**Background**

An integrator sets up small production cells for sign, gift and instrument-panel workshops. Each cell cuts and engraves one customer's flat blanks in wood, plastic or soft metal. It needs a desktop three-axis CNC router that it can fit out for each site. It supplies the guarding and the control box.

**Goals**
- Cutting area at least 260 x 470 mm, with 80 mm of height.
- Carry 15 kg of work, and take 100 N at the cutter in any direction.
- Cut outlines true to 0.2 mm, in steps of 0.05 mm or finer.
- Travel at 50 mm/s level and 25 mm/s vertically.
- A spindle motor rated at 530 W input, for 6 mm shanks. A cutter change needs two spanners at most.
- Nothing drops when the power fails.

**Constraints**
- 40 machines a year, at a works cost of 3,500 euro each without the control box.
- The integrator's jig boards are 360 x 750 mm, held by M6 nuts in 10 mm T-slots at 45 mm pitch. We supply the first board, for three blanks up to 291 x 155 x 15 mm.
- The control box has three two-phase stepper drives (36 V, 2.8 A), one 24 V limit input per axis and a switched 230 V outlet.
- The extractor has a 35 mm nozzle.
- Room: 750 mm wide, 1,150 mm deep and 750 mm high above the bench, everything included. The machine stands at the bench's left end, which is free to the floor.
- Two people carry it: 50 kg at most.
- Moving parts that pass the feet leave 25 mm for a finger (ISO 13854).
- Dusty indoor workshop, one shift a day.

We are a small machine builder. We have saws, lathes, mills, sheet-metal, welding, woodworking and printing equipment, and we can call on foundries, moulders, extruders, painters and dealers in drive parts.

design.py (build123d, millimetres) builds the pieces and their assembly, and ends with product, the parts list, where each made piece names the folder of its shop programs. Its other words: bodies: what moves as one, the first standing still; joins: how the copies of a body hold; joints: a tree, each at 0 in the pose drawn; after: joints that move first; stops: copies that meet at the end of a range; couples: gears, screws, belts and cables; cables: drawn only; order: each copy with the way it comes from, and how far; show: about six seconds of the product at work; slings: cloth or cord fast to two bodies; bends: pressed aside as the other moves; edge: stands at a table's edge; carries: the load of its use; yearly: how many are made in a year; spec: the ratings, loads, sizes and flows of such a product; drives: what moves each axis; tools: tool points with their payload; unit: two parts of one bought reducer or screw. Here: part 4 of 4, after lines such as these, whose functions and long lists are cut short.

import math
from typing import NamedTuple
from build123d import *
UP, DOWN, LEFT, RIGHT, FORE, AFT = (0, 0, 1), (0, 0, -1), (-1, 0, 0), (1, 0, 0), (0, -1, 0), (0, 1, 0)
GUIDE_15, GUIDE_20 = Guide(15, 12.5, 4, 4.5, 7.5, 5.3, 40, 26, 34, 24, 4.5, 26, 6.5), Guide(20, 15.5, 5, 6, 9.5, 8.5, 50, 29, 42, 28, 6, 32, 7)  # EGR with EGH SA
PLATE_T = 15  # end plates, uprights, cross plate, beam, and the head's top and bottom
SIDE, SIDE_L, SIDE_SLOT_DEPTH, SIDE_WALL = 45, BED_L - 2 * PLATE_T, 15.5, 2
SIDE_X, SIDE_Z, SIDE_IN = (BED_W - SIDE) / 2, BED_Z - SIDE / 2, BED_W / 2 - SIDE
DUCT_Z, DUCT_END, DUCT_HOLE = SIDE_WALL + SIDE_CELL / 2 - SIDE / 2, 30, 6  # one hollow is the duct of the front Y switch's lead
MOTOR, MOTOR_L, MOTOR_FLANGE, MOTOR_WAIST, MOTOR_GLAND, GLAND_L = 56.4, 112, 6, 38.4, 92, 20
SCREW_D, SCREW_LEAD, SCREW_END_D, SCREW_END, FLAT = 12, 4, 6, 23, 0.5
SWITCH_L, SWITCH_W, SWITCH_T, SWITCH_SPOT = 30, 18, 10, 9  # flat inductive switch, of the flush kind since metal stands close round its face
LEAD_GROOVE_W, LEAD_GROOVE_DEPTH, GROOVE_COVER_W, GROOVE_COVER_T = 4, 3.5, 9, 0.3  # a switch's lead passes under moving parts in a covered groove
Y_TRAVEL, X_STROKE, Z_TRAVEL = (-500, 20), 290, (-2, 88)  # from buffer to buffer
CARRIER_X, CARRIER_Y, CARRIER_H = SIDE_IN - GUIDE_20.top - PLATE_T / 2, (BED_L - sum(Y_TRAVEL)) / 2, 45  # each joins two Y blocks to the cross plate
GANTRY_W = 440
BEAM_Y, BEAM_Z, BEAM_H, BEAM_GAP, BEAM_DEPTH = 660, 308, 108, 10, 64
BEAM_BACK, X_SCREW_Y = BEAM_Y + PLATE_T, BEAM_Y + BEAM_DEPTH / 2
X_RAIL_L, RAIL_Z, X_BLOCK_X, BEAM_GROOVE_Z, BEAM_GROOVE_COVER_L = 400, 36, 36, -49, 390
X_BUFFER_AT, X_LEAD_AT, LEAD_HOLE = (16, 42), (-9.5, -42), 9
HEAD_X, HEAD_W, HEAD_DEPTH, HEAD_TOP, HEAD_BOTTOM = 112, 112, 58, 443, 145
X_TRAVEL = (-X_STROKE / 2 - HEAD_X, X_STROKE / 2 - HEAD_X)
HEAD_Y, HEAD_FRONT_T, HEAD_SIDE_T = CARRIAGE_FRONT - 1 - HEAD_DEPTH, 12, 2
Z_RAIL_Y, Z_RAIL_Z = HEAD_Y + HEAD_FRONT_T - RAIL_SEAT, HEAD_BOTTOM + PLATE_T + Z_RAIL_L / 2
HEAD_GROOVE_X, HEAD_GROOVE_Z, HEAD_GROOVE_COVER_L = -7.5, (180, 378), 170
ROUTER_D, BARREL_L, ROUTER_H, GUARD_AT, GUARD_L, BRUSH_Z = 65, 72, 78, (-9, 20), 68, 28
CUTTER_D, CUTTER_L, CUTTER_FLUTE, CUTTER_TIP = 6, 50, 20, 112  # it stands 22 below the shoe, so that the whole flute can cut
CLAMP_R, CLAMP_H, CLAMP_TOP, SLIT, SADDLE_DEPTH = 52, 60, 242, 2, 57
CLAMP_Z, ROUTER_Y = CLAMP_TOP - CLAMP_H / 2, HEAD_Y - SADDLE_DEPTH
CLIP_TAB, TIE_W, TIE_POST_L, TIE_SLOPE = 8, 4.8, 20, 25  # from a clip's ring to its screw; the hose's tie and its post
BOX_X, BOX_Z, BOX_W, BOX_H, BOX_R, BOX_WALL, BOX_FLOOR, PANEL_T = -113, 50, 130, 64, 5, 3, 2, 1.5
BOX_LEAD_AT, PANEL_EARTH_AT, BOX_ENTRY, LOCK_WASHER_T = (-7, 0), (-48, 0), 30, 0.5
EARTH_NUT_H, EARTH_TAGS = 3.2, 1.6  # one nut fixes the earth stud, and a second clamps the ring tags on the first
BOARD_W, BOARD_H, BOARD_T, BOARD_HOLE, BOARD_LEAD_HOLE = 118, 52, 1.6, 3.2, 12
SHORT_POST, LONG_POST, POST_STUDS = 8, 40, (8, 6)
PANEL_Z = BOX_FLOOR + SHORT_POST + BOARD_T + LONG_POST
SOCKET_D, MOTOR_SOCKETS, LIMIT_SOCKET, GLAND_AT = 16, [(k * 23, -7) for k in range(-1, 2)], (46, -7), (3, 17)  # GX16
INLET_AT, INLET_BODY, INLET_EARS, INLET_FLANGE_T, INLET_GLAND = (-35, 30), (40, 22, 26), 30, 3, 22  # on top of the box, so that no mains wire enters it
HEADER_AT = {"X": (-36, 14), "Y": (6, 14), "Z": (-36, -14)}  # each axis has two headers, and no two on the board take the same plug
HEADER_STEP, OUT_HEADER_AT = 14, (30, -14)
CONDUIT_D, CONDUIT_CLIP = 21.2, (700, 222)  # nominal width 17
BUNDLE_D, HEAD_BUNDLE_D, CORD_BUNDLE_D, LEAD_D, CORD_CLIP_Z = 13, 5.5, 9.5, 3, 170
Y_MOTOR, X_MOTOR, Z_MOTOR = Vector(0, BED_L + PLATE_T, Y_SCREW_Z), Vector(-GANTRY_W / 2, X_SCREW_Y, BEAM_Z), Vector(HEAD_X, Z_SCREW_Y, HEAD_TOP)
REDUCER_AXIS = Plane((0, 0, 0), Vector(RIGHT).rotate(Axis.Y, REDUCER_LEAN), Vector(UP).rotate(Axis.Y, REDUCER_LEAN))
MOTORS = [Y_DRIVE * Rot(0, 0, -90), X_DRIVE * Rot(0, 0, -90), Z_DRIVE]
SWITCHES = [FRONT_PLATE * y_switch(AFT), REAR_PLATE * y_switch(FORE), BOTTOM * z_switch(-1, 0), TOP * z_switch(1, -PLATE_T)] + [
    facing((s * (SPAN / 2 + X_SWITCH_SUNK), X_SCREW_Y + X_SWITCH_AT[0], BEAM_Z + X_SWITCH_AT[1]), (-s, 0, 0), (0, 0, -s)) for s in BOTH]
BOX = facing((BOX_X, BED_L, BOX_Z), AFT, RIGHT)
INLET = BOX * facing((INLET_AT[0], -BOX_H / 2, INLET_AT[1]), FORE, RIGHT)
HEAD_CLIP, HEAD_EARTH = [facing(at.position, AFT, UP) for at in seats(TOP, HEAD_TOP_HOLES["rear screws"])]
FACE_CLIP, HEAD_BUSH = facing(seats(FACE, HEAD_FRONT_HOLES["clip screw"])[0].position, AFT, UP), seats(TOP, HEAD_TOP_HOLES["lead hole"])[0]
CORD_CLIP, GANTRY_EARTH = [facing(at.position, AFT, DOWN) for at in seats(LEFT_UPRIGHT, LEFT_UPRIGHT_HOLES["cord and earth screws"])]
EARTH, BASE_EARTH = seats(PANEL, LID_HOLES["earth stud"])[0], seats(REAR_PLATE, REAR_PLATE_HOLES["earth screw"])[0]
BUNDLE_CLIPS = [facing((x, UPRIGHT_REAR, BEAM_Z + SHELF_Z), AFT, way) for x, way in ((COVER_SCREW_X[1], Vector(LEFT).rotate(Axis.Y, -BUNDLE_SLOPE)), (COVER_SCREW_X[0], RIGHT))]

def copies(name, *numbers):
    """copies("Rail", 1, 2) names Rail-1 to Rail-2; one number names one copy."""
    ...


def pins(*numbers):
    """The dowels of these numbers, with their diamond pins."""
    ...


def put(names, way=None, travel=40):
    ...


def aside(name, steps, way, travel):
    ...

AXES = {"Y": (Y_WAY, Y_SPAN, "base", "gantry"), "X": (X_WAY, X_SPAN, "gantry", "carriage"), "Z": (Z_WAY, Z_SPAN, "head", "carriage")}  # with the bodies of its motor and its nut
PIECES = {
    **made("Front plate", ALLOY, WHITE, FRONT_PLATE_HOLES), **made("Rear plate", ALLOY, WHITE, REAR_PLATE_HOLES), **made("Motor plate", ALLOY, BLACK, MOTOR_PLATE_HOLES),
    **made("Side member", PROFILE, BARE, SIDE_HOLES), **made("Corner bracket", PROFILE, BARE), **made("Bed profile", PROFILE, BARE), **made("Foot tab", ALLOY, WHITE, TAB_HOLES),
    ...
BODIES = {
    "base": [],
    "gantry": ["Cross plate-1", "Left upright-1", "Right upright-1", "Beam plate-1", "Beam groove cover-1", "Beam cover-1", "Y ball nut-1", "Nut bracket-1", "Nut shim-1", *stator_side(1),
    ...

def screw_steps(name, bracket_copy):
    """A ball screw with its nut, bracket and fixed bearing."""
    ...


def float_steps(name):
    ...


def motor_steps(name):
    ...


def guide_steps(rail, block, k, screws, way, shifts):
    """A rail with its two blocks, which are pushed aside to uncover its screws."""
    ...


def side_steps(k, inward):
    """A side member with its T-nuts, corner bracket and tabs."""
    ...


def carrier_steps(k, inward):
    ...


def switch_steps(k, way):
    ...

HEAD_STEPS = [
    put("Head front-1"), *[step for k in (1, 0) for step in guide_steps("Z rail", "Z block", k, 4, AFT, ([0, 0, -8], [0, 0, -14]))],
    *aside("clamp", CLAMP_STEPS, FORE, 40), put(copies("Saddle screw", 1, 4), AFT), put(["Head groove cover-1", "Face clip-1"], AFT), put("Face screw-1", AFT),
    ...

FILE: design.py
GANTRY_STEPS = [
    put("Beam plate-1"), put("Beam groove cover-1", AFT), *[step for k in (1, 0) for step in guide_steps("Rail", "Rail block", k, 7, AFT, [[16, 0, 0]])],
    *aside("X screw", screw_steps("X", "X nut bracket-1"), AFT, 60), put("X nut shim-1", AFT),
    put("Carriage back-1", AFT), put(copies("X block screw", 1, 8) + copies("X bracket screw", 1, 2), AFT),
    put("Carriage arm-1", DOWN), put(copies("Arm screw", 1, 3), DOWN), put("Carriage arm-2", UP), put(copies("Arm screw", 4, 6), UP),
    put(pins(3), LEFT), put(pins(4), RIGHT),
    *aside("left upright", [put("Left upright-1"), put("X buffer-1", RIGHT), *switch_steps(4, RIGHT)], LEFT, 40), put(copies("Beam screw", 1, 2), LEFT),
    *aside("right upright", [put("Right upright-1"), put("X buffer-2", LEFT), *switch_steps(5, LEFT), *float_steps("X")], RIGHT, 40), put(copies("Beam screw", 3, 4), RIGHT),
    *motor_steps("X"), *aside("head", HEAD_STEPS, FORE, 60), put(copies("Arm screw", 7, 9), DOWN), put(copies("Arm screw", 10, 12), UP),
    put(["Lead clip-1", "Earth washer-2"], AFT), put(["Clip screw-5", "Head earth screw-1"], AFT),
    *aside("lower shelf", [put("Beam shelf-1"), put("Lower brush strip-1", UP)], DOWN, 30), *aside("upper shelf", [put("Beam shelf-2"), put("Upper brush strip-1", DOWN)], UP, 30),
    put(copies("Shelf screw", 1, 4), LEFT), put(copies("Shelf screw", 5, 8), RIGHT), put("Beam cover-1", AFT), put(copies("Cover screw", 1, 4), AFT),
    put([*copies("Cable clip", 1, 2), "Cord clip-1", "Earth washer-3", "Hose reducer-1", "Hose outlet-1"], AFT),
    put([*copies("Clip screw", 1, 2), "Clip screw-4", "Frame earth screw-1", *copies("Fitting screw", 1, 4)], AFT), put("Conduit clip-1", LEFT), put("Clip screw-3", LEFT),
]
ROUTER_STEPS = [
    put(["Router housing-1", "Router barrel-1", "Router cord guard-1", "Router spindle-1", *copies("Router brush cap", 1, 2)], UP, 320),
    put(copies("Pinch washer", 1, 2), LEFT), put(copies("Disc springs", 1, 2), LEFT), put(copies("Pinch screw", 1, 2), LEFT, 80),
    put(copies("Pinch washer", 3, 4), RIGHT), put(copies("Pinch nut", 1, 2), RIGHT),
    *aside("collet", [put("Collet nut-1"), put("Collet-1", UP, 20)], DOWN, 30), put("Cutter-1", DOWN, 50),
]
HOSE_STEPS = [
    *aside("shoe", [put("Dust shoe-1"), put(copies("Magnet", 5, 8), UP), put("Hose sleeve-1", FORE)], DOWN, 75), put("Hose tie-1", RIGHT), put("Clip screw-6", RIGHT),
    put("Hose clamp-1", REDUCER_AXIS.z_dir, 25), put("Tail clamp-1", -REDUCER_AXIS.z_dir, 25), put("Tail clamp-2", DOWN, 25),
    {"put": ["Hose-1"], "in_place": "threaded"}, {"put": ["Tail hose-1"], "in_place": "threaded"},  # they are bent by hand and pushed on at their cuffs
    put(copies("Sleeve screw", 1, 2), DOWN),
]
# Set screws, and all screws that go into metal on the gantry, carriage and head, are put in with medium threadlocker.
# The left Y rail is clocked level with the bed's seat and tightened first; the right one follows it as the cross plate is run to and fro.
ORDER = [
    put("Front plate-1"), *float_steps("Y"), put(copies("Y front buffer", 1, 2), AFT), *switch_steps(0, AFT),
    *aside("left side", [*side_steps(0, RIGHT), put(copies("Duct bush", 1, 2), RIGHT, 10)], AFT, 40), *aside("right side", side_steps(1, LEFT), AFT, 40), put(copies("Corner screw", 3, 4), AFT),
    *carrier_steps(0, RIGHT), *carrier_steps(1, LEFT), *aside("Y screw", screw_steps("Y", "Nut bracket-1"), AFT, 40),
    *aside("rear plate", [put("Rear plate-1"), put(copies("Y rear buffer", 1, 2), FORE), *switch_steps(1, FORE), put("Earth washer-4", LEFT), put("Frame earth screw-2", LEFT)], AFT, 40),
    put(copies("Side screw", 1, 2), AFT), put(copies("Rear tab screw", 1, 2), DOWN), put("Motor plate-1", AFT), put(copies("Motor plate screw", 1, 4), AFT), *motor_steps("Y"),
    *aside("cross plate", [put("Cross plate-1"), put([*pins(1, 2), "Nut shim-1"], UP)], DOWN, 40), put(copies("Carrier screw", 1, 6) + copies("Y bracket screw", 1, 2), DOWN),
    *aside("bed", [put("Bed profile-1"), put("Bed profile-2", RIGHT), put(copies("T-nut", 1, 4) + copies("T-nut", 9, 10), FORE), put(copies("T-nut", 5, 8) + copies("T-nut", 11, 12), AFT)], UP, 40),
    put(copies("Bed screw", 1, 8), DOWN, 90), put(copies("Bed tie screw", 1, 6), UP),
    put(copies("Foot nut", 1, 4), DOWN), put(copies("Foot", 1, 4), DOWN), put("Jig-1", UP), put(copies("Jig screw", 1, 4), UP),
    put("Socket box-1", AFT), put("Lead bush-1", AFT, 70), put(copies("Short post", 1, 4), AFT, 70), put("Limit board-1", AFT, 60), put(copies("Long post", 1, 4), AFT, 60),
    put("Conduit fitting-1", LEFT, 12), put("Conduit nut-1", RIGHT, 10), put("Mains inlet-1", UP), put(copies("Inlet screw", 1, 2), UP),
    {"put": copies("Inlet nut", 1, 2), "path": [[0, 0, -6.5], [0, 40, 0]]},
    *aside("socket panel", [put("Socket panel-1"), put([*copies("Motor socket", 1, 3), "Limit socket-1", "Cable gland-1", *copies("Light pipe", 1, 3)], AFT, 45),
                            put([*copies("Socket nut", 1, 4), "Gland nut-1", "Earth stud-1", "Panel gasket-1"], FORE),
                            put("Earth washer-1", AFT), put("Earth nut-1", AFT), put("Earth nut-2", AFT)], AFT, 45),
    put(copies("Panel screw", 1, 4), AFT),
    *aside("gantry", GANTRY_STEPS + ROUTER_STEPS + HOSE_STEPS, UP, 120), put(copies("Upright screw", 1, 6), DOWN),
]


def run(body, *points):
    """Points of a cable's way on one body; a pair is a point with the cable's direction there."""
    return [[body, list(Vector(p[0])), list(Vector(p[1]))] if len(tuple(p)) == 2 else [body, list(Vector(p))] for p in points]


def beside(way, a, b):
    """One lead's place in a bundle that follows a way: a to the side, which begins as x."""
    across, moved = Vector(RIGHT), []
    for k, (body, at, *heading) in enumerate(way):
        along = (Vector(*heading) if heading else Vector(way[min(k + 1, len(way) - 1)][1]) - Vector(way[max(k - 1, 0)][1])).normalized()
        across = (across - along * across.dot(along)).normalized()
        moved.append([body, list(Vector(at) + across * a + across.cross(along) * b), *heading])
    return moved


def ring(clip, d, a=0, b=0):
    return (clip * Pos(0, d / 2 + CLIP_TAB + a, d / 2 + 1 + b)).position


def in_box(x, y, z):
    return (BOX * Pos(x, y, z)).position


CONDUIT_X = -GANTRY_W / 2 - CONDUIT_D / 2 - 1
CONDUIT = (run("gantry", ((CONDUIT_X, CONDUIT_CLIP[0], 238), DOWN), ((CONDUIT_X, CONDUIT_CLIP[0], CONDUIT_CLIP[1] - 8), DOWN), (-241, 678, 167), (-248, 612, 121), (-250, 546, 68), (-253, 516, 8))
           + run("base", (-263, 556, -52), (-273, 660, -80), (-274, 762, -66), (-260, 792, -8), (in_box(-BOX_W / 2 - 24, 0, BOX_ENTRY), RIGHT)))
IN_CONDUIT = {"X": (-3.5, 0), "Z": (3.5, 0), "X0": (-2, -5.5), "X1": (2, -5.5), "Z0": (-2, 5.5), "Z1": (2, 5.5)}
ON_CONDUIT = {"router": (0, 14.3), "earth": (4.6, 11.3)}  # tied to the inside of its loop
IN_BUNDLE = {"router": (-3, 0), "Z": (3.5, 0), "Z0": (0.5, -4.5), "Z1": (0.3, 4.4), "earth": (3.2, 4.1)}


def to_box(lead):
    """Through the conduit's hanging loop and its fitting."""
    return beside(CONDUIT + run("base", (in_box(-BOX_W / 2 + 8, 0, BOX_ENTRY), RIGHT)), *IN_CONDUIT[lead])


def to_socket(k):
    x, y = MOTOR_SOCKETS[k]
    return run("base", in_box(x - 18, y, 23), (in_box(x, y, PIN_Z), AFT))


def to_header(axis, k):
    x, y = HEADER_AT[axis]
    return run("base", (in_box(x + k * HEADER_STEP, y, BOARD_TOP), FORE))


def behind_beam(lead):
    """Down into the first clip, along the cover, and round the left upright's rear edge."""
    first, second = BUNDLE_CLIPS
    y, z = ring(second, BUNDLE_D).Y, ring(second, BUNDLE_D).Z
    return beside(run("gantry", (-66, y - 3, 404), (ring(first, BUNDLE_D), Plane(first).x_dir), ((-140, y, z), LEFT), (ring(second, BUNDLE_D), LEFT), ((-206, y + 2, z), LEFT),
                      ((-231, y + 2, 332), DOWN), (-231, y, 292)), *IN_BUNDLE[lead])


def through_cord_clip(a):
    return [(ring(CORD_CLIP, CORD_BUNDLE_D, a) + Vector(0, 0, z), DOWN) for z in (5, -5)]


def switch_lead(k):
    at = SWITCHES[k] * Pos(0, SWITCH_L - SWITCH_SPOT, SWITCH_T / 2)
    return at.position, Plane(at).y_dir


def gland_tip(k):
    at = MOTORS[k] * Pos(0, -MOTOR / 2 - GLAND_L, -MOTOR_GLAND)
    return at.position, -Plane(at).y_dir


def tag(screw, toward):
    """Where an earth wire leaves the ring tag under a screw."""
    return (screw * Pos(0, 0, LOCK_WASHER_T + 1)).position + Vector(toward) * 4


def cable(d, through, finish="black rubber"):
    return {"d": d, "finish": finish, "through": through}


def z_arch(a, b):
    """The Z motor's lead, and those that are tied to it, from their slack loop behind the motor to the beam."""
    return beside(run("head", (102, 787, 466), (62, 780, 436)) + run("gantry", (15, 764, 422), (-28, 746, 411)), a, b)


def off_the_head(a):
    """Up through the head's clip, at a across its ring, and behind the motor."""
    return run("head", (ring(HEAD_CLIP, HEAD_BUNDLE_D, a), UP), (110 + a, 654, 470), (118 + a, 690, 498), (128 + a, 750, 498), (124 + a, 786, 482))


PIN_Z, BOARD_TOP = PANEL_Z + PANEL_T - 13, BOX_FLOOR + SHORT_POST + BOARD_T
X_HOLE, Y_HOLE = X_MOTOR + Vector(0, *X_LEAD_AT), in_box(*BOX_LEAD_AT, 0)
BEAM_GROOVE = (BEAM_BACK - LEAD_GROOVE_DEPTH / 2, BEAM_Z + BEAM_GROOVE_Z)
HEAD_GROOVE = (HEAD_X + HEAD_GROOVE_X, HEAD_Y + HEAD_FRONT_T - LEAD_GROOVE_DEPTH / 2)
DUCT_BEND, DUCT_HEIGHT, DUCT_Y = 3 * LEAD_D, SIDE_Z + DUCT_Z, (PLATE_T + DUCT_END, PLATE_T + SIDE_L - DUCT_END)
INLET_CORD, INLET_EARTH = [(INLET * Pos(-INLET_BODY[0] / 2, 0, INLET_BODY[2] / 2 + z)).position for z in (1.25, -3.5)]
PANEL_TAG = (EARTH * Pos(0, 0, -PANEL_T - LOCK_WASHER_T - EARTH_NUT_H - EARTH_TAGS / 2)).position + Vector(LEFT) * 4
EARTH_COLOUR = "#7ab648 plastic"

Y_LEADS = [[(-108, 21, 17), (-121, 26, 23), (-124, 38, 38), ((-SIDE_IN, DUCT_Y[0], DUCT_HEIGHT), LEFT),
            *[((-SIDE_IN - DUCT_BEND, y, DUCT_HEIGHT), AFT) for y in (DUCT_Y[0] + DUCT_BEND, DUCT_Y[1] - DUCT_BEND)], ((-SIDE_IN, DUCT_Y[1], DUCT_HEIGHT), RIGHT), (-123, 714, 48)],
           [(-107, 727, 16), (-117, 720, 24), (-117, 720, 41)]]
X_LEADS = [[], [((205, 677, 260), (-2, -2, -1)), ((197, *BEAM_GROOVE), LEFT), ((-197, *BEAM_GROOVE), LEFT), ((-205.5, 678, 260.5), (-3, 5, 3))]]

Z_LEADS = [run("head", (100, 628, 166), (101, 612, 167), (103, 604, 172), (104, 600, 182), ((*HEAD_GROOVE, HEAD_GROOVE_Z[0] + 13), UP), ((*HEAD_GROOVE, HEAD_GROOVE_Z[1] - 14), UP), (102, 601, 379), (88, 601.5, 396),
               (ring(FACE_CLIP, LEAD_D) + Vector(DOWN) * 3, UP), (HEAD_BUSH.position + Vector(DOWN) * PLATE_T, UP), (HEAD_BUSH.position + Vector(UP) * 2, UP), (73, 606, 461), (77, 628, 478),
               (84, 666, 484), (102, 725, 494), (115, 768, 488)) + z_arch(0, -4.6),
           run("head", (100, 639, 420), (107, 648, 422)) + off_the_head(-1.25) + z_arch(0, 4.6)]

# The control box stands apart, and plugs into the socket panel and the mains inlet. Its latching stop button drops one contactor, which cuts the 36 V supply and the router.
#   36 V 10 A, switching supply: three stepper drivers set to 2.8 A. Motor socket 1 to the Y motor, 2 to the X motor, 3 to the Z motor; each four cores of 0.5 mm2, screened to its socket's shell.
#   230 V 2.3 A, through the control box's T 3.15 A fuse and the router's relay: the mains inlet to the router's cord, two cores of 1 mm2. The inlet's gland grips the cord.
#   Earth: the inlet's earth pin to the rear plate; from there to the socket panel, and to the left upright and on to the head; 1.5 mm2 on ring tags, over toothed washers on bare spots.
#   24 V 0.1 A, auxiliary supply: the limit socket to the limit board; each axis's two switches lie in series on one input of the breakout board, on two-core leads.
#   The steppers run open loop, with neither encoder nor brake.
# The corrugated conduit is clamped at both ends, and its six leads fill 37% of its 17 bore. The router's cord and the earth wire stay outside it, so the router comes off with its cord.
CABLES = [
    cable(CONDUIT_D, CONDUIT, "black plastic"),
    cable(7, run("head", ((HEAD_X + GUARD_AT[0], ROUTER_Y + GUARD_AT[1], CLAMP_TOP + ROUTER_H + GUARD_L), UP), (102, 559, 428), (86, 570, 465), (62, 590, 489), (32, 620, 497))
          + run("gantry", (1, 650, 477), (-29, 690, 432)) + behind_beam("router") + run("gantry", (-229, 732, 225), *through_cord_clip(1.25), (-238, 700, 132))
          + beside(CONDUIT, *ON_CONDUIT["router"])[3:-1] + run("base", (-256, 772, 62), (INLET_CORD + Vector(LEFT) * (INLET_GLAND + 8), RIGHT), (INLET_CORD, RIGHT))),
    cable(6, run("head", gland_tip(2), (120, 712, 533), (128, 755, 518), (121, 781, 494)) + z_arch(0, 0) + behind_beam("Z") + to_box("Z") + to_socket(2)),
    cable(6, run("gantry", gland_tip(1), (-296, 693, 242), (-272, 695, 254), (-250, 697, 263)) + to_box("X") + to_socket(1)),
    cable(6, run("base", gland_tip(0), (-78, 860, 72), (-100, 856, 48), (in_box(*GLAND_AT, PIN_Z + 31), FORE), (in_box(*GLAND_AT, PIN_Z + 3), FORE), in_box(-6, 9, 20), in_box(-23, 2, 20),
                 (in_box(*MOTOR_SOCKETS[0], PIN_Z), AFT))),
    *[cable(LEAD_D, run("head", switch_lead(2 + k)) + way + behind_beam(f"Z{k}") + to_box(f"Z{k}") + to_header("Z", k)) for k, way in enumerate(Z_LEADS)],
    *[cable(LEAD_D, run("gantry", switch_lead(4 + k), *way, (X_HOLE + Vector(6, 0, 1.5 - 3 * k), LEFT), (X_HOLE + Vector(0, 0, 1.5 - 3 * k), LEFT), (-230 + 3 * k, 690, 260 - 2 * k))
            + to_box(f"X{k}") + to_header("X", k)) for k, way in enumerate(X_LEADS)],
    *[cable(LEAD_D, run("base", switch_lead(k), *way, (Y_HOLE + Vector(0, -PLATE_T, 1.5 - 3 * k), AFT), (Y_HOLE + Vector(0, 13, 1.5 - 3 * k), AFT), in_box(-2 + 7 * k, 6, 27)) + to_header("Y", k))
      for k, way in enumerate(Y_LEADS)],
    cable(4, run("base", (in_box(*OUT_HEADER_AT, BOARD_TOP), AFT), in_box(36, -12, 26), (in_box(*LIMIT_SOCKET, PIN_Z), AFT)), "grey plastic"),
    cable(2.5, run("base", (INLET_EARTH, LEFT), (INLET_EARTH + Vector(LEFT) * (INLET_GLAND + 2), LEFT), (-201, 770, 84), (-190, 748, 70), (tag(BASE_EARTH, UP), DOWN)), EARTH_COLOUR),
    cable(2.5, run("base", (tag(BASE_EARTH, AFT), AFT), (-183, 760, 66), (-183, 780, 70), (-184, 800, 64), (-178, 808, 54), (PANEL_TAG, RIGHT)), EARTH_COLOUR),
    # The earth wires that move are green and yellow in a black sleeve.
    cable(2.5, run("gantry", (tag(GANTRY_EARTH, LEFT), LEFT), *through_cord_clip(-3.5), (-233, 698, 135)) + beside(CONDUIT, *ON_CONDUIT["earth"])[3:-1]
          + run("base", (-240, 762, 38), (-200, 738, 52), (tag(BASE_EARTH, FORE), AFT))),
    cable(2.5, run("head", (tag(HEAD_EARTH, DOWN), DOWN), (119, 650, 418)) + off_the_head(1.5) + z_arch(4.4, 0) + behind_beam("earth") + run("gantry", (-223, 732, 225), (tag(GANTRY_EARTH, (-0.7, 0, 0.7)), (1, 0, -1)))),
]

LIFT, NEST_FLOOR = 20, 4  # Z that takes the cutter out of its nest before the gantry or the carriage travels, and Z that keeps it just over a nest's floor

product = {
    "name": "Desktop CNC router",
    "yearly": 40,
    "pieces": PIECES,
    "bodies": BODIES,
    "joins": [
        # A floating bearing's inner ring is a push fit on its h6 journal, and is shut in by its cap
        *[[f"Float bearing inner-{k + 1}", f"{name} ball screw-1", "press"] for k, name in enumerate(AXES)],
        # Dowels that lie shut in between two pieces are m6 in H7, a light drive fit
        # The shoe's two pins are m6 in holes that are reamed under size.
        # A diamond pin's shank is p6 in H7, so that it can't turn.
        *[[pin, plate, "press"] for plate, held in (("Cross plate-1", pins(1, 2)), ("Beam plate-1", pins(3, 4)), ("Saddle-1", pins(5) + copies("Dowel", 8, 9)), ("Head front-1", pins(6, 7)))
          for pin in held],
        ["Router barrel-1", "Left jaw-1", "clamp"], ["Router barrel-1", "Right jaw-1", "clamp"], ["Collet-1", "Collet nut-1", "snap"], ["Cutter-1", "Collet-1", "clamp"],
        *[[magnet_copy, "Saddle-1", "glue"] for magnet_copy in copies("Magnet", 1, 2)], ["Magnet-3", "Left jaw-1", "press"], ["Magnet-4", "Right jaw-1", "press"],
        *[[magnet_copy, "Dust shoe-1", "press"] for magnet_copy in copies("Magnet", 5, 8)], *[[f"Magnet-{k + 4}", f"Magnet-{k}", "magnet"] for k in range(1, 5)],
        ["Hose-1", "Hose sleeve-1", "press"], ["Hose-1", "Hose reducer-1", "press"], ["Hose clamp-1", "Hose-1", "clamp"],
        ["Tail hose-1", "Hose reducer-1", "press"], ["Tail hose-1", "Hose outlet-1", "press"], *[[clamp, "Tail hose-1", "clamp"] for clamp in copies("Tail clamp", 1, 2)],
        ["Lead bush-1", "Rear plate-1", "press"], ["Head lead bush-1", "Head top-1", "press"], *[[bush, "Side member-1", "press"] for bush in copies("Duct bush", 1, 2)],
        *[[pipe, "Socket panel-1", "glue"] for pipe in copies("Light pipe", 1, 3)],
        ["Lower brush strip-1", "Beam shelf-1", "glue"], ["Upper brush strip-1", "Beam shelf-2", "glue"], ["Panel gasket-1", "Socket panel-1", "glue"],
        ["Beam groove cover-1", "Beam plate-1", "glue"], ["Head groove cover-1", "Head front-1", "glue"],
    ],
    "joints": [
        {"name": "Y", "type": "slide", "on": "base", "moves": "gantry", "at": [0, CARRIER_Y, SIDE_Z], "axis": AFT, "range": Y_TRAVEL, "after": {"Z": LIFT}},
        {"name": "X", "type": "slide", "on": "gantry", "moves": "carriage", "at": [HEAD_X, X_SCREW_Y, BEAM_Z], "axis": RIGHT, "range": X_TRAVEL, "after": {"Z": LIFT}},
        {"name": "Z", "type": "slide", "on": "carriage", "moves": "head", "at": [HEAD_X, Z_RAIL_Y + GUIDE_15.rail_h, BEAM_Z], "axis": UP, "range": Z_TRAVEL},
        *[{"name": f"{name} screw", "type": "hinge", "on": AXES[name][2], "moves": f"{name} rotor", "at": tuple(at), "axis": tuple(AXES[name][0].z_dir)}
          for name, at in zip(AXES, (Y_MOTOR, X_MOTOR, Z_MOTOR))],
        {"name": "spindle", "type": "hinge", "on": "head", "moves": "spindle", "at": [HEAD_X, ROUTER_Y, CLAMP_Z], "axis": DOWN},
    ],
    "stops": [
        {"joint": "Y", "at": Y_TRAVEL[0], "between": ["Y carrier-1", "Y front buffer-1"]}, {"joint": "Y", "at": Y_TRAVEL[1], "between": ["Y carrier-1", "Y rear buffer-1"]},
        {"joint": "X", "at": X_TRAVEL[0], "between": ["Carriage back-1", "X buffer-1"]}, {"joint": "X", "at": X_TRAVEL[1], "between": ["Carriage back-1", "X buffer-2"]},
        # At the lower end the cutter has cut 5.5 into a nest's floor, and is still 2.5 above the bed.
        {"joint": "Z", "at": Z_TRAVEL[0], "between": ["Z upper buffer-1", "Stop post-2"]}, {"joint": "Z", "at": Z_TRAVEL[1], "between": ["Z lower buffer-1", "Carriage front-1"]},
    ],
    "couples": [{"follows": f"{name} screw", "drive": name, "ratio": sign * 360 / SCREW_LEAD, "between": [f"{name} ball screw-1", f"{name} ball nut-1"], "unit": True}
                for name, sign in zip(AXES, (1, -1, -1))],
    # A stepper gives 0.6 N m at 900 rpm and 1.2 N m when slow; a 4 mm lead at 90% turns that into 850 N and 1700 N.
    # Without power the head's weight turns the Z screw with 0.04 N m, against 0.1 N m of detent torque and bearing drag.
    "drives": [*[{"joint": name, "by": [f"Motor-{k + 1}", f"Motor shaft-{k + 1}"], "rated": 850, "peak": 1700, "speed": speed} for k, (name, speed) in enumerate(zip(AXES, (60, 60, 30)))],
               {"joint": "spindle", "by": ["Router barrel-1", "Router spindle-1"], "rated": 0.1, "peak": 0.2, "speed": 180000}],
    "tools": [{"on": "Cutter-1", "at": [HEAD_X, ROUTER_Y, CUTTER_TIP], "payload_kg": 10}],
    # On the head the hose is screwed into the shoe, and tied between two ribs, so that the tie keeps it 20 from the carriage all along X.
    "slings": [["Hose-1", "head", "gantry"]],  # its arch, between the tie and the reducer, takes up X and Z
    "bends": [["Lower brush strip-1", "Carriage arm-1"], ["Upper brush strip-1", "Carriage arm-2"]],
    "cables": CABLES,
    "order": ORDER,
    "show": [
        {"move": {"Z": 70, "spindle": 720}, "seconds": 0.8},
        {"move": {"Y": -470, "X": -240, "spindle": 2160}, "seconds": 1.5},
        {"move": {"Z": NEST_FLOOR, "spindle": 2880}, "seconds": 0.7},
        {"move": {"X": 10, "spindle": 3960}, "seconds": 1, "steady": True},
        {"move": {"Y": -350, "spindle": 4680}, "seconds": 0.6, "steady": True},
        {"move": {"X": -240, "spindle": 5760}, "seconds": 1, "steady": True},
        {"move": {"Z": 70, "spindle": 6480}, "seconds": 0.6},
    ],
    "edge": [-1, 0, 236],  # the conduit's loop hangs over the edge of the bench
    "carries": [{"on": ["Jig-1"], "newtons": 150}],
    "spec": {
        "grams": 37500,  # an estimate: 34 kg for the machine, and 3.5 kg for the jig, hoses and conduit
        "volts": 230, "watts": 530,  # the router; the steppers and switches get 36 V and 24 V from the control box
        "mates": [[plate, "NEMA 23"] for plate in ("Motor plate-1", "Left upright-1", "Head top-1")],
        "loads": [{"on": "Cutter-1", "newtons": 100, "way": RIGHT, "at": [HEAD_X, ROUTER_Y, CUTTER_TIP]}],
    },
}
